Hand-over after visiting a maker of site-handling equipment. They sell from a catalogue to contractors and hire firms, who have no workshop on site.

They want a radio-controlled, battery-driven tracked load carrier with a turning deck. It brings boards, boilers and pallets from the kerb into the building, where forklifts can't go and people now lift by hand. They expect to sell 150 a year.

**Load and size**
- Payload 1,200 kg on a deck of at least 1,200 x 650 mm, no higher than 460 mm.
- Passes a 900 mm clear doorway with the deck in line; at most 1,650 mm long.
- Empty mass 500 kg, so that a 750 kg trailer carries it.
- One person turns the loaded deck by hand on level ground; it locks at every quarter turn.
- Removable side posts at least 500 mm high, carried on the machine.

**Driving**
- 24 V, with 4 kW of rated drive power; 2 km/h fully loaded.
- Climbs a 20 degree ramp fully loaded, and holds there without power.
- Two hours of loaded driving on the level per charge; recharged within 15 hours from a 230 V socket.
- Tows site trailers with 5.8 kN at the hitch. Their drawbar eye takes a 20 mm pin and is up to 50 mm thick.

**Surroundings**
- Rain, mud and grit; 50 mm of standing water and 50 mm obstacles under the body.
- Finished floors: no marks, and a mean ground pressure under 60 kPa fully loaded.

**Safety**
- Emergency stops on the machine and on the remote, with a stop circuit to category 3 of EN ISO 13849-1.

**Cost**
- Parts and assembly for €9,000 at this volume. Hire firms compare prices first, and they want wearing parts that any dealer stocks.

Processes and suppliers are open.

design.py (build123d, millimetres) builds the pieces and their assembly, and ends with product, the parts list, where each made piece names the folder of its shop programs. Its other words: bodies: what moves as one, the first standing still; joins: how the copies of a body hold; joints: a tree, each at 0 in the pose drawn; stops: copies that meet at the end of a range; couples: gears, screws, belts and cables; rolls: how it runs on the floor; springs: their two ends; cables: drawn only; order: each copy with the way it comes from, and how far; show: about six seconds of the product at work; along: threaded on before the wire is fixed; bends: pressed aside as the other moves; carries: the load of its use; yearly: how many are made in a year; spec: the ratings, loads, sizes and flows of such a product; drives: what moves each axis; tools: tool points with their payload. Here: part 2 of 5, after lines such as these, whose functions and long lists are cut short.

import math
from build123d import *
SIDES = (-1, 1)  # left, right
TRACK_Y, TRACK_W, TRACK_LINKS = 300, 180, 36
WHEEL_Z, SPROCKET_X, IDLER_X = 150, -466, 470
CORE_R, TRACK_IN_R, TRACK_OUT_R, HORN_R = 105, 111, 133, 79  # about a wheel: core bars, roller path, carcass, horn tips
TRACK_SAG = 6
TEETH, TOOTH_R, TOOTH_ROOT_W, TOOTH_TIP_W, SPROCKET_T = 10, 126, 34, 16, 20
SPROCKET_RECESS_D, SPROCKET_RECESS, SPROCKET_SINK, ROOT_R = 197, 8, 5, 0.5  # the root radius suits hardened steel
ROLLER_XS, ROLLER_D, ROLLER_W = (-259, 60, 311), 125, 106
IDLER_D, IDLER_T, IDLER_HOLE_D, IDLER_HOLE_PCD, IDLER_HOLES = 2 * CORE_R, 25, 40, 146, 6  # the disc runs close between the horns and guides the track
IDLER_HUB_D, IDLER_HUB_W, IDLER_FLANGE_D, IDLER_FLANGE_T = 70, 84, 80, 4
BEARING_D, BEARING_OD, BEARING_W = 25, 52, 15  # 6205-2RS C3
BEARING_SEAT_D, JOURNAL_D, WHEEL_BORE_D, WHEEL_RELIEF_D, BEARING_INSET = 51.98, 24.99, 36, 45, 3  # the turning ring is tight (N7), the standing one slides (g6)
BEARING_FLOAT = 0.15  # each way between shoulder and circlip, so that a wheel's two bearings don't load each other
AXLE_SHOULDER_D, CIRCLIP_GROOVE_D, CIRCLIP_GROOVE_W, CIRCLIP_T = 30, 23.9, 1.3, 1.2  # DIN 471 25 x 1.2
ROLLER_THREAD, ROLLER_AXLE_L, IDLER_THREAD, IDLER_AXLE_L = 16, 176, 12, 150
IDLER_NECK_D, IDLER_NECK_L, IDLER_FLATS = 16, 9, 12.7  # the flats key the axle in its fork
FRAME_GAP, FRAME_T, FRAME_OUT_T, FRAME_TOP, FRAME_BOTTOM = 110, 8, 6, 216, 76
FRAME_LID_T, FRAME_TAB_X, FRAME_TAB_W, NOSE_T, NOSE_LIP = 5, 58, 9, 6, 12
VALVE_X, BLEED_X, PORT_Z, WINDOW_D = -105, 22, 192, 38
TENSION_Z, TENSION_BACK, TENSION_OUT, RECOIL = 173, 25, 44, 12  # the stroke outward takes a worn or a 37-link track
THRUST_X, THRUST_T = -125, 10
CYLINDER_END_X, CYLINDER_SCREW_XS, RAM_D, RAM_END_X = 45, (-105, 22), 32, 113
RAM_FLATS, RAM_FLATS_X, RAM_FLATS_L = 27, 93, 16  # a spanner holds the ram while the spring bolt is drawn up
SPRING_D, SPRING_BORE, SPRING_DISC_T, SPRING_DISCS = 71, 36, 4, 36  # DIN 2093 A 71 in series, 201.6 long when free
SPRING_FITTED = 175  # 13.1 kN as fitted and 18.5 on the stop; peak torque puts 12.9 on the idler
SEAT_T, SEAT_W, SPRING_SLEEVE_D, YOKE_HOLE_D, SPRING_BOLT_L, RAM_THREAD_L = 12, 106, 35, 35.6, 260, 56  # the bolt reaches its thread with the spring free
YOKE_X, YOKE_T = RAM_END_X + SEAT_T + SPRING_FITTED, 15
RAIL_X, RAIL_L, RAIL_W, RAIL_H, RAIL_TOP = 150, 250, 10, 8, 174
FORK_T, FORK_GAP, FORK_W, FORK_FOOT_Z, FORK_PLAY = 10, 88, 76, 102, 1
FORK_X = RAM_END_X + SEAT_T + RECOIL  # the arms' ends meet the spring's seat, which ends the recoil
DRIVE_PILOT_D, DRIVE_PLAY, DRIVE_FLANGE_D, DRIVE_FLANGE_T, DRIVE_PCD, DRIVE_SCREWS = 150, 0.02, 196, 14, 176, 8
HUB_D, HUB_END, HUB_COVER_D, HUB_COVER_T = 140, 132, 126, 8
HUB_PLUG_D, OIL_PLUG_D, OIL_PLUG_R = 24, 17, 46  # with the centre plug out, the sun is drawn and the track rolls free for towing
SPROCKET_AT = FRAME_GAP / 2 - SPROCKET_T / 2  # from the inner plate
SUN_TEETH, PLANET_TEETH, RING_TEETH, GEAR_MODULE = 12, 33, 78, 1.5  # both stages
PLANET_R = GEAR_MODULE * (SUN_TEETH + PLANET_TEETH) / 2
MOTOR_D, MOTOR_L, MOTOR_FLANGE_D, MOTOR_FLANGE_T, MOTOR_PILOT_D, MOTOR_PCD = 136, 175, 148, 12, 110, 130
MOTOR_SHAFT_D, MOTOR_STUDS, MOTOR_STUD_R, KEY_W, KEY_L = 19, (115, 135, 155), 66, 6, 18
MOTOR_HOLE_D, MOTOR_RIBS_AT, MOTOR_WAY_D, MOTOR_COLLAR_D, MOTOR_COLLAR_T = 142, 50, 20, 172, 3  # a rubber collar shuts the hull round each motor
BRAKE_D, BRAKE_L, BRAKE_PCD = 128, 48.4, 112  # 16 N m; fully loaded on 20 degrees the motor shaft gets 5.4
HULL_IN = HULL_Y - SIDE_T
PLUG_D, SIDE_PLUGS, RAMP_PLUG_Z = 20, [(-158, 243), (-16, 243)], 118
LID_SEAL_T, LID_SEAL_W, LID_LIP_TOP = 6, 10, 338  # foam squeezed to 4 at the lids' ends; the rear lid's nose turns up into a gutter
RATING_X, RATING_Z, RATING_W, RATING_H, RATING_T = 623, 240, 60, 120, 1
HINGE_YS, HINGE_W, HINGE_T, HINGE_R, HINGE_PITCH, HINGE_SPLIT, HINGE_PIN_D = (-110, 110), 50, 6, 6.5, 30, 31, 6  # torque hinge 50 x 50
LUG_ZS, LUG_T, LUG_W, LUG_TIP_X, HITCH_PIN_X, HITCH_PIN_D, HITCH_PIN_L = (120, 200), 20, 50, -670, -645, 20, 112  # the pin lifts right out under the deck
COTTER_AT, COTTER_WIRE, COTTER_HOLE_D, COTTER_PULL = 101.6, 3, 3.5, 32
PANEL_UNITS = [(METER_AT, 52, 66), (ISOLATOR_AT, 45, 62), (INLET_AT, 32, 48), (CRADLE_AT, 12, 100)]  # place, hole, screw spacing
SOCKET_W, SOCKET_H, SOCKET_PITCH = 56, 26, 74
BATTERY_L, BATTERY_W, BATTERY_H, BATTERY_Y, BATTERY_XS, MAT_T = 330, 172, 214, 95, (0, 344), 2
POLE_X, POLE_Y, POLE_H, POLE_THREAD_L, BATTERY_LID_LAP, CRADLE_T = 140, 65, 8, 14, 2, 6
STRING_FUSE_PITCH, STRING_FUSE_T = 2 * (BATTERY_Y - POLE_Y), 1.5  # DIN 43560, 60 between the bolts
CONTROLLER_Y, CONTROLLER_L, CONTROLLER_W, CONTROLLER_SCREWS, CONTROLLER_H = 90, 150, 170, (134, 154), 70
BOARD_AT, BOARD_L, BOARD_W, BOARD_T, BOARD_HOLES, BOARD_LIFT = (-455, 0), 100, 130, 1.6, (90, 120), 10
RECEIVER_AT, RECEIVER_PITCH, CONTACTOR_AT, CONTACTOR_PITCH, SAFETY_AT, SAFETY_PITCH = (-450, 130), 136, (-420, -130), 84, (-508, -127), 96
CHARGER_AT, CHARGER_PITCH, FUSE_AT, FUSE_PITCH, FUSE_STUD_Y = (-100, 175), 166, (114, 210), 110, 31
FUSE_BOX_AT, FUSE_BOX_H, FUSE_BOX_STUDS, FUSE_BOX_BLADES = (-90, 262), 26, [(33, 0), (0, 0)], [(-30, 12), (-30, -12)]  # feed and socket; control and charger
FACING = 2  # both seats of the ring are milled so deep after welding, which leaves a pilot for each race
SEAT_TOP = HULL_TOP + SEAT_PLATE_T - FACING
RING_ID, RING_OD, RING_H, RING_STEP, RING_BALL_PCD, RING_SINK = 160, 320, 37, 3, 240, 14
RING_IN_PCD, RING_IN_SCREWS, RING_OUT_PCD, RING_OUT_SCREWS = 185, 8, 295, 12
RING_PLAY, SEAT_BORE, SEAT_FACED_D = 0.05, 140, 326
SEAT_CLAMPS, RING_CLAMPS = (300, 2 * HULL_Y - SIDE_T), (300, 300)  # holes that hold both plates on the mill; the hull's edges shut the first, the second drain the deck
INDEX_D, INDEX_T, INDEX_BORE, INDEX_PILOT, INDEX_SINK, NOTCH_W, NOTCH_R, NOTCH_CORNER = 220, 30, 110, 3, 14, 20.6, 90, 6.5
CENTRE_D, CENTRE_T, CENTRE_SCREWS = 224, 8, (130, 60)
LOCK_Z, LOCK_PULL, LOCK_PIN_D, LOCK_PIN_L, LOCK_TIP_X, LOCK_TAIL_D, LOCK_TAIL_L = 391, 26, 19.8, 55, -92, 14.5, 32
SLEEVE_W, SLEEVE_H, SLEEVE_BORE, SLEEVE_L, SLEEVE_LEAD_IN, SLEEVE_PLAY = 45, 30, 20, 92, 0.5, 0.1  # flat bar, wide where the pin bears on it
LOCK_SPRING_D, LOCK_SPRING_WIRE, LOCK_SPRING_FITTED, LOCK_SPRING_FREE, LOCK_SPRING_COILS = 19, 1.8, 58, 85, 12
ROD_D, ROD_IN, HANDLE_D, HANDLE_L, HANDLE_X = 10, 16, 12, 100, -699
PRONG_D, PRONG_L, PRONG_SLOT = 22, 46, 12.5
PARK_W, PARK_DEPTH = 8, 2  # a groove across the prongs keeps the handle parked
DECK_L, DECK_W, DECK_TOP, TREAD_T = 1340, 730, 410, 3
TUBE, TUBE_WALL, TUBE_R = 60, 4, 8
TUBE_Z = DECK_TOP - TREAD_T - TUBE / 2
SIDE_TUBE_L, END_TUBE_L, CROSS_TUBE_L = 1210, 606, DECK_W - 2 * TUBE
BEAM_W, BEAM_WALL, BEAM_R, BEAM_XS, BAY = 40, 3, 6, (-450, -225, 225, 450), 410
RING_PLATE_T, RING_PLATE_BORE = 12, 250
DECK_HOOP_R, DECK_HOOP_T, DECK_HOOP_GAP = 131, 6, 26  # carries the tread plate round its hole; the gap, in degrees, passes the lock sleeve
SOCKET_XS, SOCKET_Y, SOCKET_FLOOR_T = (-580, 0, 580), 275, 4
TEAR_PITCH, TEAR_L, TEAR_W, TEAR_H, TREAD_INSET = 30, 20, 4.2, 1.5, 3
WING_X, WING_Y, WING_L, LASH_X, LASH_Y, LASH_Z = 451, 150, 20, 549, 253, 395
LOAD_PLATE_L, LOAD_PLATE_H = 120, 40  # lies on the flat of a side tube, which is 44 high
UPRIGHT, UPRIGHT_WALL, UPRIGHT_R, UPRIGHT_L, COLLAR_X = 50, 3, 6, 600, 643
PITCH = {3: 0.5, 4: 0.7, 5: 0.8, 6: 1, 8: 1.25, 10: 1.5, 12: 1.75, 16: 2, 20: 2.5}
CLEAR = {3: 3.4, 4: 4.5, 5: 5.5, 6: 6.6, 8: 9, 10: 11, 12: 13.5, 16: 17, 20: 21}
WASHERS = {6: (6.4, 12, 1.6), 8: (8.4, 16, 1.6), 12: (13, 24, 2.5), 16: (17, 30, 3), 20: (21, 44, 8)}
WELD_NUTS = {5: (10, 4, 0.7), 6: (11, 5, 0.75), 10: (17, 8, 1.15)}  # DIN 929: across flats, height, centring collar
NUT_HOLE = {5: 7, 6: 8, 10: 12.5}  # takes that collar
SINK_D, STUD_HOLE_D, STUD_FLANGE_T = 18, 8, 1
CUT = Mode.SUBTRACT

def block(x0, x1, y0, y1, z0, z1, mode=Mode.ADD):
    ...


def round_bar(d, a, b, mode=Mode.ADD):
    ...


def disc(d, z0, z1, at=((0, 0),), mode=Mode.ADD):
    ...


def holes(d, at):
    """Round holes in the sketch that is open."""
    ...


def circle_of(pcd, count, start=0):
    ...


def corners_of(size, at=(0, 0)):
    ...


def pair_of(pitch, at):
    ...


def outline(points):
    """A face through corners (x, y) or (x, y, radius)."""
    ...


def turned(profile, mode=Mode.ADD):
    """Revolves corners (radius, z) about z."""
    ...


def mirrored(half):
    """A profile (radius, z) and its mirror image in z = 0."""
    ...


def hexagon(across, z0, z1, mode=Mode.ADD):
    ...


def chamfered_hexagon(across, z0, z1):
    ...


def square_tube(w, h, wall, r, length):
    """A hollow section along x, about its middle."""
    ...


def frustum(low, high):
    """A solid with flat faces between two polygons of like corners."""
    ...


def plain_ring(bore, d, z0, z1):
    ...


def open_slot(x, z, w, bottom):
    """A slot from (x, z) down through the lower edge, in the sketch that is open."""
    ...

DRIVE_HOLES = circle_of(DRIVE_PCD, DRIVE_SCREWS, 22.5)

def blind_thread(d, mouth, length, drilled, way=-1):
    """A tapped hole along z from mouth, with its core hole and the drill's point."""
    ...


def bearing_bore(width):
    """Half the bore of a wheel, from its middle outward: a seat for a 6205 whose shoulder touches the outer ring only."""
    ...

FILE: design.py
def axle_profile(wheel_w, gap, neck, thread, length):
    """Half an axle, from its spacing shoulder outward."""
    out, r, end = wheel_w / 2 - BEARING_INSET + BEARING_FLOAT, JOURNAL_D / 2, length / 2
    shoulder = out - BEARING_W - 2 * BEARING_FLOAT
    groove = [(r, out), (CIRCLIP_GROOVE_D / 2, out), (CIRCLIP_GROOVE_D / 2, out + CIRCLIP_GROOVE_W), (r, out + CIRCLIP_GROOVE_W)]
    return [(AXLE_SHOULDER_D / 2, shoulder), (r, shoulder), *groove, (r, gap / 2 - 0.8), (r - 0.8, gap / 2), *neck, (thread / 2, end - 1.5), (thread / 2 - 1.5, end), (0, end)]


ROLLER_AXLE = axle_profile(ROLLER_W, FRAME_GAP, [(ROLLER_THREAD / 2, FRAME_GAP / 2)], ROLLER_THREAD, ROLLER_AXLE_L)
IDLER_NECK_END = FORK_GAP / 2 + IDLER_NECK_L
IDLER_AXLE = axle_profile(IDLER_HUB_W, FORK_GAP, [(IDLER_NECK_D / 2, FORK_GAP / 2), (IDLER_NECK_D / 2, IDLER_NECK_END), (IDLER_THREAD / 2, IDLER_NECK_END)], IDLER_THREAD, IDLER_AXLE_L)


def make_roller_axle():
    with BuildPart() as axle:
        turned(mirrored(ROLLER_AXLE))
    return axle.part


def make_idler_axle():
    with BuildPart() as axle:
        turned(mirrored(IDLER_AXLE))
        for i in SIDES:
            for j in SIDES:
                block(i * IDLER_FLATS / 2, i * IDLER_NECK_D, -IDLER_NECK_D, IDLER_NECK_D, j * FORK_GAP / 2, j * IDLER_NECK_END, CUT)
    return axle.part


IDLER_WINDOWS = circle_of(IDLER_HOLE_PCD, IDLER_HOLES, 40)


def make_idler_disc():
    bore, rim, half = IDLER_HUB_D / 2, IDLER_D / 2, IDLER_T / 2
    with BuildPart() as wheel:
        turned(mirrored([(bore, half - 1), (bore + 1, half), (rim, half)]))
        disc(IDLER_HOLE_D, -half, half, IDLER_WINDOWS, CUT)
    return wheel.part


IDLER_PRESS_D = IDLER_HUB_D + 0.1
IDLER_HUB_TAIL = [(IDLER_FLANGE_D / 2, IDLER_T / 2), (IDLER_PRESS_D / 2, IDLER_T / 2), (IDLER_PRESS_D / 2, -IDLER_T / 2), (IDLER_HUB_D / 2 - 1, -IDLER_T / 2 - 3),
                  (IDLER_HUB_D / 2 - 1, 1 - IDLER_HUB_W / 2), (IDLER_HUB_D / 2 - 2, -IDLER_HUB_W / 2)]
IDLER_HUB_HEAD = [(IDLER_HUB_D / 2 - 2, IDLER_HUB_W / 2), (IDLER_HUB_D / 2 - 1, IDLER_HUB_W / 2 - 1), (IDLER_HUB_D / 2 - 1, IDLER_T / 2 + IDLER_FLANGE_T), (IDLER_FLANGE_D / 2, IDLER_T / 2 + IDLER_FLANGE_T)]


def make_idler_hub():
    bore = bearing_bore(IDLER_HUB_W)
    with BuildPart() as hub:
        turned(bore + IDLER_HUB_HEAD + IDLER_HUB_TAIL + [(r, -z) for r, z in bore[::-1]])
    return hub.part


FORK_LOW, FORK_HIGH = RAIL_TOP, FRAME_TOP - FRAME_LID_T - FORK_PLAY


def make_fork_arm():
    front, rear = IDLER_X - FORK_W / 2, IDLER_X + FORK_W / 2
    with BuildPart() as arm:
        with BuildSketch():
            add(outline([(FORK_X, FORK_HIGH, 5), (FORK_X, FORK_LOW, 5), (front, FORK_LOW, 5), (front, FORK_FOOT_Z, 14), (rear, FORK_FOOT_Z, 14), (rear, FORK_HIGH, 10)]))
            with BuildSketch(mode=CUT):  # takes the axle's flats
                with Locations((IDLER_X, WHEEL_Z)):
                    Circle(IDLER_NECK_D / 2 + 0.1)
                    Rectangle(IDLER_NECK_D, 24, align=(Align.CENTER, Align.MAX))
                    Rectangle(IDLER_FLATS + 0.3, 48, mode=Mode.INTERSECT)
            open_slot(IDLER_X, WHEEL_Z - 24, 22, FORK_FOOT_Z)
        extrude(amount=FORK_T)
    return arm.part


def spring_plate(width, hole, t):
    """A face for the spring's end, with an ear to each side at the height of the fork's arms."""
    low, high = FORK_LOW + 2 - TENSION_Z, FORK_HIGH - 1 - TENSION_Z
    with BuildPart() as plate:
        with BuildSketch():
            with Locations((0, (low + high) / 2)):
                Rectangle(width, high - low)
            Circle(SPRING_D / 2)
            Circle(hole / 2, mode=CUT)
        extrude(amount=t)
    return plate.part


def make_fork_yoke():
    return spring_plate(FORK_GAP, YOKE_HOLE_D, YOKE_T)


def make_spring_seat():
    return spring_plate(SEAT_W, CLEAR[20], SEAT_T)


SPRING_SLEEVE_L = SPRING_FITTED + YOKE_T


def make_spring_sleeve():  # guides the discs; the bolt clamps it, which sets the preload
    r = SPRING_SLEEVE_D / 2
    with BuildPart() as sleeve:
        turned([(CLEAR[20] / 2, SPRING_SLEEVE_L), (r - 0.5, SPRING_SLEEVE_L), (r, SPRING_SLEEVE_L - 0.5), (r, 0), (CLEAR[20] / 2, 0)])
    return sleeve.part


def make_recoil_spring():  # the end discs bear on their rims
    pitch, inner, outer, land = SPRING_FITTED / SPRING_DISCS, SPRING_BORE / 2, SPRING_D / 2, 1.5
    cone = pitch - SPRING_DISC_T
    rims = [p for k in range(1, SPRING_DISCS, 2) for p in ((outer, k * pitch - cone), (inner + land, k * pitch), (outer, k * pitch + cone))]
    bores = [p for k in range(0, SPRING_DISCS + 1, 2) for p in ((inner, k * pitch - cone), (outer - land, k * pitch), (inner, k * pitch + cone))]
    with BuildPart() as stack:
        turned([(outer, 0), *rims, (outer, SPRING_FITTED), *bores[-2:0:-1]])
    return stack.part


SPROCKET_HOLES = circle_of(DRIVE_PCD, DRIVE_SCREWS, -12)
SPROCKET_BORE = HUB_D + 2 * DRIVE_PLAY  # H8 on the hub
SPROCKET_PILOT = [(SPROCKET_RECESS_D / 2, 0), (SPROCKET_RECESS_D / 2, SPROCKET_RECESS, ROOT_R), (SPROCKET_BORE / 2, SPROCKET_RECESS), (SPROCKET_BORE / 2, SPROCKET_T - 1), (SPROCKET_BORE / 2 + 1, SPROCKET_T)]


def make_sprocket():
    with BuildPart() as wheel:
        with BuildSketch() as teeth:
            Circle(CORE_R)
            foot = math.sqrt(CORE_R**2 - (TOOTH_ROOT_W / 2) ** 2)
            with PolarLocations(0, TEETH):
                add(outline([(foot, -TOOTH_ROOT_W / 2), (TOOTH_R, -TOOTH_TIP_W / 2, 5), (TOOTH_R, TOOTH_TIP_W / 2, 5), (foot, TOOTH_ROOT_W / 2)]))
            fillet([v for v in teeth.vertices() if abs(Vector(v).length - CORE_R) < 0.01 and abs(v.Y) > 0.01], 6)
        extrude(amount=SPROCKET_T)
        turned([(0, 0), *SPROCKET_PILOT, (0, SPROCKET_T)], CUT)
        with Locations(*[(x, y, SPROCKET_T) for x, y in SPROCKET_HOLES]):
            CounterBoreHole(CLEAR[10] / 2, SINK_D / 2, SPROCKET_SINK)
    return wheel.part


# ---------------------------------------------------------------- deck, turntable and lock

LOAD_RIVETS = corners_of((LOAD_PLATE_L - 8, LOAD_PLATE_H - 8))


def make_load_plate():  # says how far from the slewing axis the load's centre may lie
    with BuildPart() as plate:
        with BuildSketch():
            RectangleRounded(LOAD_PLATE_L, LOAD_PLATE_H, 2)
            holes(2.8, LOAD_RIVETS)
        extrude(amount=RATING_T)
    return plate.part


def make_side_tube():
    with BuildPart() as tube:
        add(square_tube(TUBE, TUBE, TUBE_WALL, TUBE_R, SIDE_TUBE_L))
        for s in SIDES:
            round_bar(NUT_HOLE[10], (s * WING_X, 0, 0), (s * WING_X, TUBE, 0), CUT)
        for x, z in LOAD_RIVETS:
            round_bar(2.5, (x, 0, z), (x, TUBE, z), CUT)
    return tube.part


def make_end_tube():
    with BuildPart() as tube:
        add(square_tube(TUBE, TUBE, TUBE_WALL, TUBE_R, END_TUBE_L))
        for s in SIDES:
            round_bar(NUT_HOLE[10], (s * WING_Y, 0, 0), (s * WING_Y, TUBE, 0), CUT)
    return tube.part


def rod_way():
    round_bar(CLEAR[ROD_D], (0, -TUBE, LOCK_Z - TUBE_Z), (0, TUBE, LOCK_Z - TUBE_Z), CUT)


def make_lock_end_tube():
    with BuildPart() as tube:
        add(make_end_tube())
        rod_way()
    return tube.part


def make_cross_tube():
    with BuildPart() as tube:
        add(square_tube(BEAM_W, TUBE, BEAM_WALL, BEAM_R, CROSS_TUBE_L))
        rod_way()
    return tube.part


def make_ring_beam():
    return square_tube(BEAM_W, TUBE, BEAM_WALL, BEAM_R, BAY)


def make_socket():
    return square_tube(TUBE, TUBE, TUBE_WALL, TUBE_R, TUBE - SOCKET_FLOOR_T)


def make_socket_floor():
    with BuildPart() as floor:
        with BuildSketch():
            RectangleRounded(TUBE - 6, TUBE - 6, 5)
            Circle(8, mode=CUT)  # drain
        extrude(amount=SOCKET_FLOOR_T)
    return floor.part


RING_PLATE_Z = SEAT_TOP + RING_H - FACING
DECK_HOOP_Z = RING_PLATE_Z + RING_PLATE_T
DECK_HOOP_H = DECK_TOP - TREAD_T - DECK_HOOP_Z
RING_OUT_HOLES, RING_IN_HOLES = circle_of(RING_OUT_PCD, RING_OUT_SCREWS, 15), circle_of(RING_IN_PCD, RING_IN_SCREWS, 22.5)


def ring_plate_blank():
    with BuildPart() as plate:
        with BuildSketch():
            RectangleRounded(BAY, BAY, 100)
            Circle(RING_PLATE_BORE / 2, mode=CUT)
            Rectangle(BAY, SLEEVE_W + 2 * SLEEVE_PLAY, align=(Align.MAX, Align.CENTER), mode=CUT)  # the lock sleeve is welded into this slot
            holes(10, RING_OUT_HOLES)  # tapped M10
            holes(CLEAR[6], corners_of(RING_CLAMPS))
        extrude(amount=RING_PLATE_T)
    return plate.part


def make_ring_plate():
    with BuildPart() as plate:
        add(ring_plate_blank())
        disc(RING_OD + 2 * RING_PLAY, 0, FACING, mode=CUT)  # seat and pilot of the outer race
    return plate.part


def make_deck_hoop():
    with BuildPart() as hoop:
        with BuildSketch(Plane.XZ.rotated((0, 0, DECK_HOOP_GAP / 2))):
            with Locations((DECK_HOOP_R, 0)):
                Rectangle(DECK_HOOP_T, DECK_HOOP_H)
        revolve(axis=Axis.Z, revolution_arc=360 - DECK_HOOP_GAP)
    return hoop.part


SOCKETS = [(x, s * SOCKET_Y) for x in SOCKET_XS for s in SIDES]
TREAD_X, TREAD_Y, TREAD_NOTCH_X, TREAD_NOTCH_Y = DECK_L / 2 - TREAD_INSET, DECK_W / 2 - TREAD_INSET, SIDE_TUBE_L / 2 + 3, CROSS_TUBE_L / 2 + 3
SOCKET_CLEAR, TREAD_HOLE_D = TUBE - 2 * TUBE_WALL, CENTRE_D + 3


def tears():
    """Middle and angle of each tear of the tread plate, clear of its edges and openings."""
    columns, rows, clear = int(2 * TREAD_X // TEAR_PITCH), int(2 * TREAD_Y // TEAR_PITCH), 15
    for j in range(rows):
        for i in range(columns):
            x, y = (i - (columns - 1) / 2) * TEAR_PITCH, (j - (rows - 1) / 2) * TEAR_PITCH
            in_corner = abs(x) > TREAD_NOTCH_X - clear and abs(y) > TREAD_NOTCH_Y - clear
            at_socket = any(max(abs(x - u), abs(y - v)) < SOCKET_CLEAR / 2 + clear for u, v in SOCKETS)
            if not (in_corner or at_socket or math.hypot(x, y) < TREAD_HOLE_D / 2 + clear + 3):
                yield x, y, 45 if (i + j) % 2 else -45


def make_tread_plate():  # a yellow ring of 350 mm radius about the slewing axis is painted on it, which isn't drawn
    quarter = [(TREAD_X, TREAD_NOTCH_Y), (TREAD_NOTCH_X, TREAD_NOTCH_Y), (TREAD_NOTCH_X, TREAD_Y)]
    with BuildPart() as plate:
        with BuildSketch():
            add(outline([(i * x, j * y) for i, j in ((1, 1), (-1, 1), (-1, -1), (1, -1)) for x, y in quarter[::i * j]]))
            Circle(TREAD_HOLE_D / 2, mode=CUT)
            with Locations(*SOCKETS):
                RectangleRounded(SOCKET_CLEAR, SOCKET_CLEAR, TUBE_R - TUBE_WALL, mode=CUT)
        extrude(amount=TREAD_T)
        tear = Wedge(TEAR_L + 2 * TEAR_H, TEAR_H, TEAR_W + 2 * TEAR_H, TEAR_H, TEAR_H, TEAR_L + TEAR_H, TEAR_W + TEAR_H, rotation=(90, 0, 0), mode=Mode.PRIVATE)
        foot, *crown = tear.faces().sort_by(Axis.Z)
        under, *skin, top = plate.faces().sort_by(Axis.Z)
        for face in (under, top):  # the tears are raised in both faces
            places = [Location((x, y, face.center().Z + TEAR_H / 2), angle) for x, y, angle in tears()]
            skin += [*face.cut(Compound([at * foot for at in places])).faces(), *(at * f for at in places for f in crown)]
        add(Solid(Shell(skin)), clean=False, mode=Mode.REPLACE)
    return plate.part


CENTRE_HOLES = corners_of(CENTRE_SCREWS)
INDEX_THREAD_L = 16
INDEX_FOOT = [(RING_ID / 2 - 0.6, -INDEX_PILOT), (RING_ID / 2 - RING_PLAY, 1 - INDEX_PILOT), (RING_ID / 2 - RING_PLAY, 0), (INDEX_D / 2, 0)]  # pilots in the ring's inner race


def make_index_disc():
    with BuildPart() as index:
        turned([(INDEX_BORE / 2, -INDEX_PILOT), *INDEX_FOOT, (INDEX_D / 2, INDEX_T), (INDEX_BORE / 2, INDEX_T)])
        with BuildSketch():
            with PolarLocations(NOTCH_R + 20, 4):
                RectangleRounded(40, NOTCH_W, NOTCH_CORNER)
        extrude(amount=INDEX_T, mode=CUT)
        with Locations(*[(x, y, INDEX_T) for x, y in RING_IN_HOLES]):
            CounterBoreHole(CLEAR[10] / 2, SINK_D / 2, INDEX_SINK)
        disc(10 - PITCH[10], -INDEX_PILOT, INDEX_T, CENTRE_HOLES, CUT)
        disc(10, INDEX_T - INDEX_THREAD_L, INDEX_T, CENTRE_HOLES, CUT)  # tapped M10
    return index.part


CENTRE_SINK_D = 22.4


def make_centre_cover():
    with BuildPart() as cover:
        disc(CENTRE_D, 0, CENTRE_T)
        with Locations(*[(x, y, CENTRE_T) for x, y in CENTRE_HOLES]):
            CounterSinkHole(CLEAR[10] / 2, CENTRE_SINK_D / 2, counter_sink_angle=90)
    return cover.part


SLEEVE_RISE = DECK_TOP - TREAD_T - SLEEVE_H / 2 - LOCK_Z  # from its bore to its middle; its top is flush with the deck's tubes


def make_lock_sleeve():
    with BuildPart() as sleeve:
        with BuildSketch():
            with Locations((0, SLEEVE_RISE)):
                Rectangle(SLEEVE_W, SLEEVE_H)
        extrude(amount=SLEEVE_L)
        with Locations((0, 0, SLEEVE_L)):
            CounterSinkHole(SLEEVE_BORE / 2, SLEEVE_BORE / 2 + SLEEVE_LEAD_IN, counter_sink_angle=90)
    return sleeve.part


LOCK_PIN_END = LOCK_PIN_L + LOCK_TAIL_L
LOCK_PIN = [(0, 0), (LOCK_PIN_D / 2 - 2, 0), (LOCK_PIN_D / 2, 3), (LOCK_PIN_D / 2, LOCK_PIN_L), (LOCK_TAIL_D / 2, LOCK_PIN_L, ROOT_R), (LOCK_TAIL_D / 2, LOCK_PIN_END - 0.5), (LOCK_TAIL_D / 2 - 0.5, LOCK_PIN_END), (0, LOCK_PIN_END)]
LOCK_THREAD_L, LOCK_DRILL_L = ROD_IN + 3, ROD_IN + 8
ROD_X = LOCK_TIP_X - LOCK_PIN_END + ROD_IN
ROD_L = ROD_X - HANDLE_X - HANDLE_D / 2


def make_lock_pin():
    with BuildPart() as pin:
        turned(LOCK_PIN)
        add(blind_thread(ROD_D, LOCK_PIN_END, LOCK_THREAD_L, LOCK_DRILL_L), mode=CUT)
    return pin.part


def make_lock_spring():
    return plain_ring(LOCK_SPRING_D - 2 * LOCK_SPRING_WIRE, LOCK_SPRING_D, 0, LOCK_SPRING_FITTED)


ROD = [(0, 0), (ROD_D / 2 - 1, 0), (ROD_D / 2, 1), (ROD_D / 2, ROD_L), (0, ROD_L)]
HANDLE = mirrored([(HANDLE_D / 2, HANDLE_L / 2 - 1), (HANDLE_D / 2 - 1, HANDLE_L / 2), (0, HANDLE_L / 2)])


def make_lock_rod():
    with BuildPart() as rod:
        turned(ROD)
    return rod.part


def make_lock_handle():
    with BuildPart() as handle:
        turned(HANDLE)
    return handle.part


PRONG_FLOOR = -HANDLE_X - HANDLE_D / 2 - DECK_L / 2


def make_lock_fork():
    with BuildPart() as fork:
        turned([(CLEAR[ROD_D] / 2, 0), (PRONG_D / 2, 0), (PRONG_D / 2, PRONG_L - 1), (PRONG_D / 2 - 1, PRONG_L), (CLEAR[ROD_D] / 2, PRONG_L)])
        block(-PRONG_D, PRONG_D, -PRONG_SLOT / 2, PRONG_SLOT / 2, PRONG_FLOOR, PRONG_L, CUT)
        block(-PARK_W / 2, PARK_W / 2, -PRONG_D, PRONG_D, PRONG_L - PARK_DEPTH, PRONG_L, CUT)
    return fork.part


def make_upright():
    return square_tube(UPRIGHT, UPRIGHT, UPRIGHT_WALL, UPRIGHT_R, UPRIGHT_L)


def make_upright_collar():
    return square_tube(TUBE, TUBE, TUBE_WALL, TUBE_R, TUBE)


# ---------------------------------------------------------------- bought: fasteners

def shank(d, length):
    return [(d / 2, 0), (d / 2, 0.6 - length), (d / 2 - 0.6, -length), (0, -length)]


def make_cap_screw(d, length):  # ISO 4762
    head, key = {3: (5.5, 2.5), 6: (10, 5), 8: (13, 6), 10: (16, 8)}[d]
    with BuildPart() as screw:
        turned([(0, d), (head / 2 - d / 10, d), (head / 2, 0.9 * d), (head / 2, 0), *shank(d, length)])
        hexagon(key, 0.45 * d, d, CUT)
    return screw.part


def make_button_screw(d, length):  # ISO 7380
    head, high, key = {5: (9.5, 2.75, 3), 6: (10.5, 3.3, 4), 10: (17.5, 5.5, 6)}[d]
    with BuildPart() as screw:
        turned([(0, high), (0.36 * head, high, 0.3 * head), (head / 2, 0.15 * high), (head / 2, 0), *shank(d, length)])
        hexagon(key, 0.4 * high, high, CUT)
    return screw.part


def make_countersunk_screw(d, length):  # ISO 10642
    with BuildPart() as screw:
        turned([(0, 0), (1.12 * d, 0), (d / 2, -0.62 * d), *shank(d, length)[1:]])
        hexagon(0.6 * d, -0.44 * d, 0, CUT)
    return screw.part


def make_hex_bolt(d, length):  # ISO 4017 and 4014
    across, high = {8: (13, 5.3), 10: (16, 6.4), 12: (18, 7.5), 20: (30, 12.5)}[d]
    with BuildPart() as bolt:
        add(chamfered_hexagon(across, 0, high))
        turned([(0, 0), *shank(d, length)])
    return bolt.part


def make_lock_nut(d):  # ISO 7040
    across, steel, high = {6: (10, 5.2, 7), 12: (18, 10.8, 14.4), 16: (24, 14.8, 19.6)}[d]
    with BuildPart() as nut:
        add(chamfered_hexagon(across, 0, steel))
        turned([(0, steel), (0.7 * d, steel), (0.7 * d, high, 0.15 * d), (0, high)])
        disc(d, 0, high, mode=CUT)
    return nut.part


def make_nut(d, across, high):
    with BuildPart() as nut:
        add(chamfered_hexagon(across, 0, high))
        disc(d, 0, high, mode=CUT)
    return nut.part


def make_weld_nut(d):  # DIN 929
    across, high, collar = WELD_NUTS[d]
    with BuildPart() as nut:
        add(make_nut(d, across, high))
        add(plain_ring(1.08 * d, NUT_HOLE[d] - 0.1, -collar, 0))
    return nut.part


def make_weld_stud():  # ISO 13918 PT M6 x 20
    with BuildPart() as stud:
        turned([(0, 0), (3.75, 0), (3.75, STUD_FLANGE_T), (2.67, STUD_FLANGE_T), (2.67, 2), (3, 2), (3, 19.4), (2.4, 20), (0, 20)])
    return stud.part


def make_washer(d):  # ISO 7089; M20: DIN 7349
    bore, outside, t = WASHERS[d]
    return plain_ring(bore, outside, 0, t)


def make_wing_bolt():  # DIN 316 M10
    with BuildPart() as bolt:
        turned([(0, 12), (8, 12), (10, 0), (5, 0), (5, 0.9 - WING_L), (4.1, -WING_L), (0, -WING_L)])
        for s in SIDES:
            with BuildSketch(Plane.XZ):
                add(outline([(s * 4, 2), (s * 9, 2), (s * 29, 16, 7), (s * 17, 29, 7), (s * 4, 11)]))
            extrude(amount=2.4, both=True)
    return bolt.part


def make_thumb_screw():  # DIN 653 M6
    with BuildPart() as screw:
        turned([(0, 5), (10, 5, 1), (10, 0), *shank(6, 10)])
    return screw.part


def make_drive_rivet():
    with BuildPart() as rivet:
        turned([(0, 1.3), (2.3, 1.3, 1.1), (2.3, 0), (1.27, 0), (1.27, -3.3), (1, -3.8), (0, -3.8)])
    return rivet.part


def make_standoff():
    with BuildPart() as standoff:
        hexagon(5.5, 0, BOARD_LIFT)
        disc(3, -6, 0)
        disc(3, 3, BOARD_LIFT, mode=CUT)
    return standoff.part


def make_circlip():  # DIN 471 25 x 1.2
    inner = CIRCLIP_GROOVE_D / 2
    with BuildPart() as ring:
        with BuildSketch():
            with Locations((0, 0.6)):
                Circle(inner + 2.4)
            with Locations((0, -inner - 1.4)):
                RectangleRounded(12.2, 5, 1)
            Circle(inner, mode=CUT)
            Rectangle(4.2, 20, align=(Align.CENTER, Align.MAX), mode=CUT)
            holes(2, pair_of(8.2, (0, -inner - 1.7)))
        extrude(amount=CIRCLIP_T)
    return ring.part


def make_bearing_inner():
    return plain_ring(BEARING_D, 33.6, 0, BEARING_W)


def make_bearing_outer():
    return plain_ring(33.8, BEARING_OD, 0, BEARING_W)


def make_key():  # DIN 6885 A
    with BuildPart() as key:
        with BuildSketch(Plane.XZ):
            SlotOverall(KEY_L, KEY_W, rotation=90)
        extrude(amount=KEY_W / 2, both=True)
    return key.part

def make_spring_cotter():  # DIN 11024
    over = (HITCH_PIN_D + COTTER_WIRE) / 2
    with BuildPart() as cotter:
        with BuildLine() as wire:
            FilletPolyline((-22, 0), (34, 0), (34, 15), (23, 15), (14, 5), (6, over), (-6, over), (-12, 5), (-21, 11), radius=4)
        with BuildSketch(Plane.YZ.offset(-22)):
            Circle(COTTER_WIRE / 2)
        sweep(path=wire.line)
    return cotter.part


def make_grommet(hole, t):
    r, lip = hole / 2, 0.54 * hole  # the lips are drawn narrow
    with BuildPart() as grommet:
        turned([(r - 3, -2), (lip, -2), (lip, 0), (r, 0), (r, t), (lip, t), (lip, t + 2), (r - 3, t + 2)])
    return grommet.part


def make_blind_grommet(t):
    r = PLUG_D / 2
    with BuildPart() as plug:
        turned([(0, -2), (r + 1, -2, 1), (r + 1, 0), (r, 0), (r, t), (r + 0.8, t), (r - 1, t + 2), (r - 3, t + 2), (r - 3, 0), (0, 0)])
    return plug.part


def make_lid_seal():
    with BuildPart() as seal:
        Box(2 * HULL_IN, LID_SEAL_W, LID_SEAL_T, align=(Align.CENTER, Align.CENTER, Align.MIN))
    return seal.part


def make_gland():
    with BuildPart() as gland:
        turned([(0, -8), (6, -8), (6, 5.5), (8.4, 5.5), (8.4, 16), (6, 22), (0, 22)])
        hexagon(15, 0, 3.5)
        disc(5.2, -8, 22, mode=CUT)
    return gland.part


LASH_WIRE, LASH_R, LASH_DROP, LASH_OUT = 10, 24, 15, 5.5


def make_lashing_ring():
    with BuildPart() as ring:
        path = outline([(-LASH_R, 0, 7), (-LASH_R, -LASH_DROP - LASH_R, LASH_R), (LASH_R, -LASH_DROP - LASH_R, LASH_R), (LASH_R, 0, 7)]).outer_wire()
        with BuildSketch(path ^ 0):
            Circle(LASH_WIRE / 2)
        sweep(path=path)
    return ring.part


def make_lashing_clip():
    with BuildPart() as clip:
        with BuildSketch(Plane.YZ):
            add(outline([(-9, -LASH_OUT), (9, -LASH_OUT), (9, 9, 8.5), (-9, 9, 8.5)]))
            with Locations((0, -LASH_OUT)):
                SlotCenterToCenter(2 * LASH_OUT, LASH_WIRE + 0.6, rotation=90, mode=CUT)
        extrude(amount=LASH_R - 8, both=True)
    return clip.part


def hinge_leaf(s, low, high):
    """Its back lies on z = 0 toward s; its barrel runs along y from low to high."""
    with BuildPart() as leaf:
        with BuildSketch():
            add(outline([(s * (HINGE_R + 0.3), -HINGE_W / 2), (s * HINGE_W / 2, -HINGE_W / 2, 3), (s * HINGE_W / 2, HINGE_W / 2, 3), (s * (HINGE_R + 0.3), HINGE_W / 2)]))
        extrude(amount=HINGE_T)
        block(0, s * (HINGE_R + 0.4), low, high, 0, HINGE_T)
        round_bar(2 * HINGE_R, (0, low, HINGE_R), (0, high, HINGE_R))
        round_bar(HINGE_PIN_D + 0.04, (0, low, HINGE_R), (0, high, HINGE_R), CUT)
        with Locations(*[(s * HINGE_PITCH / 2, j * HINGE_PITCH / 2, HINGE_T) for j in SIDES]):
            CounterSinkHole(2.65, 5.3, counter_sink_angle=90)
    return leaf.part


def make_hinge_fixed_leaf():
    return hinge_leaf(-1, -HINGE_W / 2, HINGE_SPLIT - HINGE_W / 2)


def make_hinge_moving_leaf():
    return hinge_leaf(1, HINGE_SPLIT - HINGE_W / 2 + 0.2, HINGE_W / 2)


def make_hinge_pin():
    with BuildPart() as pin:
        round_bar(HINGE_PIN_D, (0, 0.5 - HINGE_W / 2, HINGE_R), (0, HINGE_W / 2 - 0.5, HINGE_R))
    return pin.part


# ---------------------------------------------------------------- bought: track

HALF_BASE, TRACK_MID_X = (IDLER_X - SPROCKET_X) / 2, (IDLER_X + SPROCKET_X) / 2
SAG_ANGLE = 2 * math.atan(TRACK_SAG / HALF_BASE)
SAG_R = HALF_BASE / math.sin(SAG_ANGLE)


def track_loop(r):
    """The figure that lies r from both wheel axes, with its upper run sagging."""
    x, z = r * math.sin(SAG_ANGLE), r * math.cos(SAG_ANGLE)
    with BuildSketch(Plane.XZ) as loop:
        with BuildLine():
            Line((-HALF_BASE, -r), (HALF_BASE, -r))
            ThreePointArc((HALF_BASE, -r), (HALF_BASE + r, 0), (HALF_BASE - x, z))
            ThreePointArc((HALF_BASE - x, z), (0, r - TRACK_SAG), (x - HALF_BASE, z))
            ThreePointArc((x - HALF_BASE, z), (-HALF_BASE - r, 0), (-HALF_BASE, -r))
        make_face()
    return loop.sketch


def track_link(k):
    """The place of link k: x along the track, z outward and measured as from a wheel's axis."""
    run, wrap = (TRACK_LINKS - TEETH) // 2, TEETH // 2
    if k <= run:
        x, z, turn = HALF_BASE * (2 * k / run - 1), 0, math.pi
    elif k <= run + wrap:
        x, z, turn = HALF_BASE, 0, math.pi * (1 - (k - run) / wrap)
    elif k <= 2 * run + wrap:
        turn = SAG_ANGLE * (2 * (k - run - wrap) / run - 1)
        x, z = -SAG_R * math.sin(turn), SAG_R * (1 - math.cos(turn)) - TRACK_SAG
    else:
        x, z, turn = -HALF_BASE, 0, -math.pi * (k - 2 * run - wrap) / wrap
    return Location((x, 0, z), (0, math.degrees(turn), 0))


def make_track():
    def lug(s, half, inner, outer, z):
        return [(0.3 * (y - s * 54) + way * half, y, z) for y, way in ((s * inner, -1), (s * outer, -1), (s * outer, 1), (s * inner, 1))]

    def patch(half, y0, y1, z):
        return [(-half, y0, z), (half, y0, z), (half, y1, z), (-half, y1, z)]

    lugs = [frustum(lug(s, 31, 14, TRACK_W / 2 - 1, TRACK_OUT_R - 8), lug(s, 15, 24, TRACK_W / 2 - 7, WHEEL_Z + 1)) for s in SIDES]
    horns = [frustum(patch(17, s * 13.5, s * 32.5, TRACK_IN_R + 2), patch(8, s * 20, s * 28, HORN_R)) for s in SIDES]
    window = frustum(patch(23, -12, 12, CORE_R - 5), patch(8, -12, 12, TRACK_OUT_R + 2))
    with BuildPart() as track:
        extrude(track_loop(TRACK_OUT_R), TRACK_W / 2, both=True)
        extrude(track_loop(TRACK_IN_R), TRACK_W / 2, both=True, mode=CUT)
        fillet([e for e in track.edges() if abs(e.center().Y) > TRACK_W / 2 - 0.1], 4)
        extrude(track_loop(TRACK_IN_R) - track_loop(CORE_R), 13, both=True)  # the steel cores' seats
        add([track_link(k) * part for k in range(TRACK_LINKS) for part in lugs + horns])
        extrude(track_loop(WHEEL_Z), TRACK_W, both=True, mode=Mode.INTERSECT)
        add([track_link(k + 0.5) * window for k in range(TRACK_LINKS)], mode=CUT)
    return track.part


# ---------------------------------------------------------------- bought: final drive, motor, brake (z outward from the frame's inner plate)

HUB_BEARINGS, OUTPUT_STAGE, INPUT_STAGE, GEAR_W = (24, 48), 72, 106, (22, 16)
SUN_D, PLANET_D, RING_GEAR_D = (GEAR_MODULE * n for n in (SUN_TEETH, PLANET_TEETH, RING_TEETH))
PLANETS = circle_of(2 * PLANET_R, 3, 90)
MOTOR_HOLES = circle_of(MOTOR_PCD, 4, 45)
SHAFT_OUT, KEY_AT_Z, KEY_R = 34, 20, 9
HUB_SEAL_D = 85  # the step that it runs on is the first bearing's shoulder
INPUT_SEAL_D, INPUT_SEAL_OD, INPUT_SEAL_W, INPUT_SEAL_FLOOR = 35, 47, 7, 6  # DIN 3760 A 35 x 47 x 7
HUB_PLATE = Location((0, 0, HUB_END + HUB_COVER_T), -12)


def make_drive_spindle():  # the bearings' nut is drawn as part of it
    with BuildPart() as spindle:
        turned([(MOTOR_PILOT_D / 2 + 0.02, -FRAME_T), (DRIVE_PILOT_D / 2 - 1, -FRAME_T), (DRIVE_PILOT_D / 2, 1 - FRAME_T), (DRIVE_PILOT_D / 2, 0), (DRIVE_FLANGE_D / 2, 0),
                (DRIVE_FLANGE_D / 2, DRIVE_FLANGE_T), (HUB_SEAL_D / 2, DRIVE_FLANGE_T), (HUB_SEAL_D / 2, HUB_BEARINGS[0]), (40, HUB_BEARINGS[0]),
                (40, 64), (46, 64), (46, OUTPUT_STAGE - 0.5), (10, OUTPUT_STAGE - 0.5), (10, 50), (18, 50), (18, 4 - FRAME_T), (MOTOR_PILOT_D / 2 + 0.02, 4 - FRAME_T)])
        disc(INPUT_SEAL_OD, -FRAME_T, INPUT_SEAL_FLOOR, mode=CUT)
        disc(20, OUTPUT_STAGE - 1, OUTPUT_STAGE + GEAR_W[0] + 0.5, PLANETS)
        disc(10, 0, DRIVE_FLANGE_T, DRIVE_HOLES, CUT)
        disc(8, -FRAME_T, 10, MOTOR_HOLES, CUT)
    return spindle.part


def make_drive_hub():  # ring gear drawn at its pitch circle
    r, seat, end = HUB_D / 2, SPROCKET_AT + SPROCKET_RECESS, HUB_END + HUB_COVER_T
    with BuildPart() as hub:
        turned([(55, DRIVE_FLANGE_T + 1), (r, DRIVE_FLANGE_T + 1), (r, seat - 12), (DRIVE_FLANGE_D / 2, seat - 12), (DRIVE_FLANGE_D / 2, seat), (r, seat), (r, HUB_END - 3), (r - 3, HUB_END),
                (HUB_COVER_D / 2, HUB_END), (HUB_COVER_D / 2, end, 3), (0, end), (0, HUB_END - 3), (RING_GEAR_D / 2 + 0.1, HUB_END - 3), (RING_GEAR_D / 2 + 0.1, 66), (55, 66),
                (55, HUB_BEARINGS[1]), (51, HUB_BEARINGS[1]), (51, HUB_BEARINGS[0] + 16), (55, HUB_BEARINGS[0] + 16)])
        disc(10, seat - 12, seat, SPROCKET_HOLES, CUT)
        disc(HUB_PLUG_D, HUB_END - 3, end, mode=CUT)
        with Locations(HUB_PLATE):
            disc(OIL_PLUG_D, -1, 0, [(0, OIL_PLUG_R)], CUT)
        with BuildSketch(HUB_PLATE * Location((0, OIL_PLUG_R))):
            RegularPolygon(3.5, 6)
        extrude(amount=-5, mode=CUT)
    return hub.part


def make_drive_plug():
    end = HUB_END + HUB_COVER_T - 1
    with BuildPart() as plug:
        turned([(0, end), (HUB_PLUG_D / 2 - 1, end), (HUB_PLUG_D / 2, end - 1), (HUB_PLUG_D / 2, HUB_END - 3), (0, HUB_END - 3)])
        hexagon(10, end - 6, end, CUT)
    return plug.part


def make_drive_plate():
    with BuildPart() as plate:
        with BuildSketch():
            with Locations((0, -30)):
                RectangleRounded(70, 32, 2)
        extrude(amount=0.8)
    return plate.part


def make_drive_bearing_inner():  # angular contact 80 x 110 x 16
    return plain_ring(80, 94.9, 0, 16)


def make_drive_bearing_outer():
    return plain_ring(95.1, 110, 0, 16)


def make_drive_seal():
    r = HUB_SEAL_D / 2
    with BuildPart() as seal:
        turned([(r, 0), (55, 0), (55, 7), (52, 7), (52, 2.5), (r + 3, 2.5), (r + 3, 6), (r, 6)])
    return seal.part


def make_drive_input_seal():  # runs on the coupling and keeps the oil out of motor and brake
    r, rim, w, wall = INPUT_SEAL_D / 2, INPUT_SEAL_OD / 2, INPUT_SEAL_W, 1.5
    with BuildPart() as seal:
        turned([(r, 0), (rim, 0), (rim, w), (rim - wall, w), (rim - wall, wall), (r + wall, wall), (r + wall, w - 1), (r, w - 1)])
    return seal.part


def make_planet(width):  # drawn at its pitch circle
    return plain_ring(20.1, PLANET_D - 0.2, 0, width)


def make_drive_carrier():  # with the output stage's sun
    plate = INPUT_STAGE - 9
    with BuildPart() as carrier:
        turned([(5.5, OUTPUT_STAGE - 14), (9.95, OUTPUT_STAGE - 14), (9.95, OUTPUT_STAGE - 0.3), (SUN_D / 2 - 0.1, OUTPUT_STAGE - 0.3), (SUN_D / 2 - 0.1, plate), (RING_GEAR_D / 2 - 1, plate), (RING_GEAR_D / 2 - 1, INPUT_STAGE - 0.5), (5.5, INPUT_STAGE - 0.5)])
        disc(20, plate, INPUT_STAGE + GEAR_W[1] + 0.5, PLANETS)
    return carrier.part


QUILL_AT, QUILL_END, QUILL_AF = 28, 44, 9.3  # the sun's hexagon in the coupling


def make_drive_coupling():
    with BuildPart() as coupling:
        turned([(MOTOR_SHAFT_D / 2, -2), (INPUT_SEAL_D / 2, -2), (INPUT_SEAL_D / 2, QUILL_END), (0, QUILL_END), (0, QUILL_AT - 1), (MOTOR_SHAFT_D / 2, QUILL_AT - 1)])
        block(-KEY_W / 2, KEY_W / 2, 0, KEY_R + 3.3, -2, QUILL_AT - 1, CUT)
        hexagon(QUILL_AF + 0.06, QUILL_AT, QUILL_END, CUT)
    return coupling.part


def make_drive_sun():  # first sun and its quill, tapped M6 to be drawn
    end = HUB_END - 3.5
    with BuildPart() as sun:
        turned([(0, QUILL_END), (5.4, QUILL_END), (5.4, INPUT_STAGE), (SUN_D / 2 - 0.1, INPUT_STAGE), (SUN_D / 2 - 0.1, end), (3, end), (3, end - 12), (0, end - 12)])
        hexagon(QUILL_AF, QUILL_AT, QUILL_END)
    return sun.part


# The motor's z points inward from its flange.
BRAKE_HOLES, BRAKE_THREAD_L = circle_of(BRAKE_PCD, 3, 30), 14
STATOR_AT, STATOR_L, MOTOR_BEARINGS, BRAKE_KEY_Z = 42, 85, (0, MOTOR_L - 15), MOTOR_L + 10


def make_motor_case():
    with BuildPart() as case:
        with BuildSketch():
            Circle(MOTOR_D / 2)
            holes(MOTOR_WAY_D, MOTOR_HOLES)  # ways for the flange screws
        extrude(amount=MOTOR_L)
        with BuildSketch(Plane.XY.offset(MOTOR_RIBS_AT)):  # cooling ribs, inside the hull
            with PolarLocations(MOTOR_D / 2, 40, 4.5):
                Rectangle(12, 5)
        extrude(amount=MOTOR_L, mode=CUT)
        disc(MOTOR_FLANGE_D, 0, MOTOR_FLANGE_T)
        disc(MOTOR_PILOT_D, -3, 0)
        block(-40, 40, 58, MOTOR_D, MOTOR_STUDS[0] - 14, MOTOR_L, CUT)
        block(-14, 14, 54, 59, MOTOR_STUDS[0] - 14, MOTOR_L - 4)  # terminal board
        for z in MOTOR_STUDS:
            round_bar(10, (0, 55, z), (0, MOTOR_STUD_R, z))
        turned([(0, -3), (19, -3), (19, 0), (23.5, 0), (23.5, 14), (19, 14), (19, 18), (52, 18), (52, MOTOR_L - 18), (19, MOTOR_L - 18), (19, MOTOR_L - 15), (23.5, MOTOR_L - 15),
                (23.5, MOTOR_L - 1), (16, MOTOR_L - 1), (16, MOTOR_L), (0, MOTOR_L)], CUT)
        disc(CLEAR[8], 0, MOTOR_FLANGE_T, MOTOR_HOLES, CUT)
        disc(6, MOTOR_L - BRAKE_THREAD_L, MOTOR_L, BRAKE_HOLES, CUT)
    return case.part


def make_motor_stator():  # pack and winding heads
    end = STATOR_AT + STATOR_L
    with BuildPart() as stator:
        turned([(32, STATOR_AT), (35, STATOR_AT), (35, STATOR_AT - 16, 5), (48, STATOR_AT - 16, 5), (48, STATOR_AT), (52, STATOR_AT), (52, end), (48, end), (48, end + 16, 5), (35, end + 16, 5), (35, end), (32, end)])
    return stator.part


def make_motor_rotor():
    r, end = MOTOR_SHAFT_D / 2, STATOR_AT + STATOR_L
    with BuildPart() as rotor:
        turned([(0, -SHAFT_OUT), (r - 1, -SHAFT_OUT), (r, 1 - SHAFT_OUT), (r, -1), (10, -1), (10, 14), (13, 14), (13, STATOR_AT), (31.3, STATOR_AT), (31.3, end), (13, end), (13, MOTOR_L - 28),
                (22, MOTOR_L - 28), (22, MOTOR_L - 21), (13, MOTOR_L - 21), (13, MOTOR_L - 15), (10, MOTOR_L - 15), (10, MOTOR_L - 1), (r, MOTOR_L - 1), (r, MOTOR_L + 23), (r - 1, MOTOR_L + 24), (0, MOTOR_L + 24)])
        with Locations((0, KEY_R, -KEY_AT_Z), (0, KEY_R, BRAKE_KEY_Z)):
            add(make_key(), mode=CUT)
    return rotor.part


def make_motor_bearing():  # 6204
    return plain_ring(20.06, 47, 0, 14)


def make_motor_encoder():  # reads the magnet ring on the shaft
    with BuildPart() as reader:
        block(-10, 10, 23, 33, MOTOR_L - 28, MOTOR_L - 18)
    return reader.part


def make_brake_body():
    with BuildPart() as body:
        turned([(17.5, 16.2), (BRAKE_D / 2, 16.2), (BRAKE_D / 2, BRAKE_L - 1), (BRAKE_D / 2 - 1, BRAKE_L), (17.5, BRAKE_L)])
        disc(10, 0, 17, BRAKE_HOLES)
        disc(6.4, 0, BRAKE_L, BRAKE_HOLES, CUT)
    return body.part


def make_brake_plate():
    with BuildPart() as plate:
        add(plain_ring(35, BRAKE_D - 1, 9, 16))
        disc(10.4, 9, 16, BRAKE_HOLES, CUT)
    return plate.part


def make_brake_rotor():
    with BuildPart() as rotor:
        turned([(MOTOR_SHAFT_D / 2, 0), (50, 0), (50, 9), (17, 9), (17, 20), (MOTOR_SHAFT_D / 2, 20)])
        block(-KEY_W / 2, KEY_W / 2, 0, KEY_R + 3.3, 0, 20, CUT)
    return rotor.part


# ---------------------------------------------------------------- bought: tensioning cylinder and slewing ring

PISTON_T, PISTON_X, CYLINDER_BORE, CYLINDER_W = 20, -45, 40, 60


def make_cylinder_barrel():  # about its axis
    top = FRAME_TOP - FRAME_LID_T - TENSION_Z
    with BuildPart() as barrel:
        round_bar(52, (THRUST_X, 0, 0), (CYLINDER_END_X, 0, 0))
        block(THRUST_X, VALVE_X + 20, -CYLINDER_W / 2, CYLINDER_W / 2, -28, top)
        block(BLEED_X - 20, CYLINDER_END_X, -CYLINDER_W / 2, CYLINDER_W / 2, -28, top)
        round_bar(CYLINDER_BORE, (PISTON_X - TENSION_BACK, 0, 0), (PISTON_X + PISTON_T + TENSION_OUT, 0, 0), CUT)
        round_bar(RAM_D + 0.1, (0, 0, 0), (CYLINDER_END_X, 0, 0), CUT)
        disc(10, top - 13, top, [(x, 0) for x in CYLINDER_SCREW_XS], CUT)
    return barrel.part


def make_cylinder_ram():
    with BuildPart() as ram:
        round_bar(CYLINDER_BORE - 0.1, (PISTON_X, 0, 0), (PISTON_X + PISTON_T, 0, 0))
        round_bar(RAM_D, (PISTON_X, 0, 0), (RAM_END_X, 0, 0))
        round_bar(20, (RAM_END_X - RAM_THREAD_L, 0, 0), (RAM_END_X, 0, 0), CUT)
        for s in SIDES:
            block(RAM_FLATS_X, RAM_FLATS_X + RAM_FLATS_L, s * RAM_FLATS / 2, s * RAM_D, -RAM_D, RAM_D, CUT)
    return ram.part


def make_grease_valve():
    with BuildPart() as valve:
        add(chamfered_hexagon(19, 0, 13))
        turned([(0, 13), (4.5, 13), (4.5, 16), (2.5, 17), (2.5, 19), (3.3, 21, 1.5), (2, 24), (0, 24)])
    return valve.part


def make_bleed_screw():
    with BuildPart() as screw:
        turned([(0, 0), (8, 0), (8, 24, 1.5), (0, 24)])
    return screw.part


BALL_PATH = [(RING_BALL_PCD / 2, RING_H / 2 - 8), (RING_BALL_PCD / 2 + 8, RING_H / 2), (RING_BALL_PCD / 2, RING_H / 2 + 8)]


def make_slewing_inner_race():  # the row of balls is drawn as one ridge
    r, high = RING_BALL_PCD / 2, RING_H - RING_STEP
    with BuildPart() as race:
        turned([(RING_ID / 2, 0), (r, 0), *BALL_PATH, (r, high), (RING_ID / 2, high)])
        disc(CLEAR[10], 0, high, RING_IN_HOLES, CUT)
    return race.part


def make_slewing_outer_race():
    r = RING_BALL_PCD / 2 + 0.1
    with BuildPart() as race:
        turned([(r, RING_STEP), (RING_OD / 2, RING_STEP), (RING_OD / 2, RING_H), (r, RING_H), *[(x + 0.1, z) for x, z in BALL_PATH[::-1]]])
        disc(CLEAR[10], 0, RING_H, RING_OUT_HOLES, CUT)
        disc(18, 0, RING_STEP + RING_SINK, RING_OUT_HOLES, CUT)
    return race.part


# ---------------------------------------------------------------- bought: electrics

POLES = [(POLE_X, s * POLE_Y) for s in SIDES]


def make_battery():
    with BuildPart() as battery:
        with BuildSketch():
            RectangleRounded(BATTERY_L - 2 * BATTERY_LID_LAP, BATTERY_W - 2 * BATTERY_LID_LAP, 6)
        extrude(amount=BATTERY_H - 24)
        with BuildSketch(Plane.XY.offset(BATTERY_H - 24)):
            RectangleRounded(BATTERY_L, BATTERY_W, 8)
        extrude(amount=24)
        disc(20, BATTERY_H, BATTERY_H + POLE_H, POLES)
        disc(8, BATTERY_H + POLE_H - POLE_THREAD_L, BATTERY_H + POLE_H, POLES, CUT)
    return battery.part


def make_string_fuse():
    with BuildPart() as fuse:
        with BuildSketch():
            RectangleRounded(STRING_FUSE_PITCH + 22, 20, 3)
            holes(CLEAR[8], pair_of(STRING_FUSE_PITCH, (0, 0)))
        extrude(amount=STRING_FUSE_T)
        block(-16, 16, -11, 11, -3, 7)
    return fuse.part


CONTROLLER_POSTS = [(-45, -40), (-45, 0), (-45, 40), (45, -25), (45, 25)]  # U, V, W, B-, B+


def make_controller():
    with BuildPart() as unit:
        with BuildSketch():
            RectangleRounded(CONTROLLER_L, CONTROLLER_W, 6)
            holes(CLEAR[6], corners_of(CONTROLLER_SCREWS))
        extrude(amount=9)
        with BuildSketch():
            RectangleRounded(CONTROLLER_L - 10, CONTROLLER_W - 34, 10)
        extrude(amount=CONTROLLER_H - 14)
        disc(16, 9, CONTROLLER_H, CONTROLLER_POSTS)
        block(-13, 13, -30, 30, 9, CONTROLLER_H)  # keyed 35-way socket
        block(-10, 10, -27, 27, CONTROLLER_H - 4, CONTROLLER_H, CUT)
    return unit.part


def eared_box(pitch, length, width, height):
    """A housing with a fixing ear for M5 at each end."""
    with BuildPart() as unit:
        with BuildSketch():
            RectangleRounded(pitch + 14, min(width, 40), 5)
            holes(CLEAR[5], pair_of(pitch, (0, 0)))
        extrude(amount=4)
        with BuildSketch():
            RectangleRounded(length, width, 5)
        extrude(amount=height)
    return unit.part


def make_receiver():
    with BuildPart() as unit:
        add(eared_box(RECEIVER_PITCH, 120, 80, 42))
        block(0, 40, -30, -10, 42, 50)  # keyed socket
        disc(9, 42, 50, [(-45, -10)])  # aerial socket
    return unit.part


def make_contactor():
    with BuildPart() as unit:
        add(eared_box(CONTACTOR_PITCH, 64, 56, 52))
        disc(14, 52, 66, [(14, s * 15) for s in SIDES])
    return unit.part


def make_safety_relay():
    with BuildPart() as unit:
        add(eared_box(SAFETY_PITCH, 80, 44, 46))
        block(-14, 14, -6, 6, 46, 54)  # keyed 12-way socket
    return unit.part


def make_charger():
    with BuildPart() as unit:
        add(eared_box(CHARGER_PITCH, 150, 84, 58))
        with GridLocations(12, 1, 11, 1):
            block(-3, 3, -42, 42, 52, 58, CUT)
    return unit.part


def make_main_fuse():
    with BuildPart() as unit:
        add(eared_box(FUSE_PITCH, 92, 34, 18))
        block(-38, 38, -10, 10, 18, 24)
        disc(14, 18, 38, pair_of(2 * FUSE_STUD_Y, (0, 0)))
    return unit.part


def make_fuse_box():
    with BuildPart() as unit:
        add(eared_box(FUSE_PITCH, 92, 50, FUSE_BOX_H))
        disc(14, FUSE_BOX_H, FUSE_BOX_H + 12, FUSE_BOX_STUDS)
        with Locations(*FUSE_BOX_BLADES):
            block(-10, 10, 2, 7, FUSE_BOX_H, FUSE_BOX_H + 8)
    return unit.part


def panel_unit(k, front, depth):
    """A round body behind the panel and a flange for two M5 screws."""
    _, d, pitch = PANEL_UNITS[k]
    with BuildPart() as unit:
        with BuildSketch():
            RectangleRounded(pitch + 14, max(d + 6, 50) if d < 20 else d + 6, 6)
            holes(CLEAR[5], pair_of(pitch, (0, 0)))
        extrude(amount=3)
        disc(d, -depth, front)
    return unit.part


def make_battery_meter():
    return panel_unit(0, 7, 40)


def make_main_switch():
    with BuildPart() as unit:
        add(panel_unit(1, 16, 36))
        block(-7, 7, -26, 26, 16, 40)
        disc(13, -54, -36, pair_of(26, (0, 0)))
    return unit.part


def make_mains_inlet():
    return panel_unit(2, 22, 28)


def make_remote_charger():  # with the spare battery in it
    with BuildPart() as unit:
        add(panel_unit(3, 3, 10))
        block(-43, 43, -25, 25, 3, 22)
        block(-36, 36, -19, 19, 22, 34)
    return unit.part


def make_converter_socket():
    with BuildPart() as unit:
        with BuildSketch():
            RectangleRounded(SOCKET_PITCH + 14, SOCKET_H + 8, 5)
            holes(CLEAR[5], pair_of(SOCKET_PITCH, (0, 0)))
        extrude(amount=3)
        with BuildSketch(Plane.XY.offset(-50)):
            RectangleRounded(SOCKET_W, SOCKET_H, 3)
        extrude(amount=76)
        with Locations(*pair_of(26, (0, 0))):
            block(-11, 11, -10, 10, 6, 26, CUT)
    return unit.part


def make_aerial():
    with BuildPart() as aerial:
        turned([(0, 126), (5, 124, 2.5), (5, 116, 3), (3, 114), (3, 40), (5.5, 36), (5.5, 6), (9, 6), (9, 0), (6, 0), (6, -14), (0, -14)])
    return aerial.part


LAMP_PIVOT, LAMP_W = 36, 96  # the pivot: from the front wall
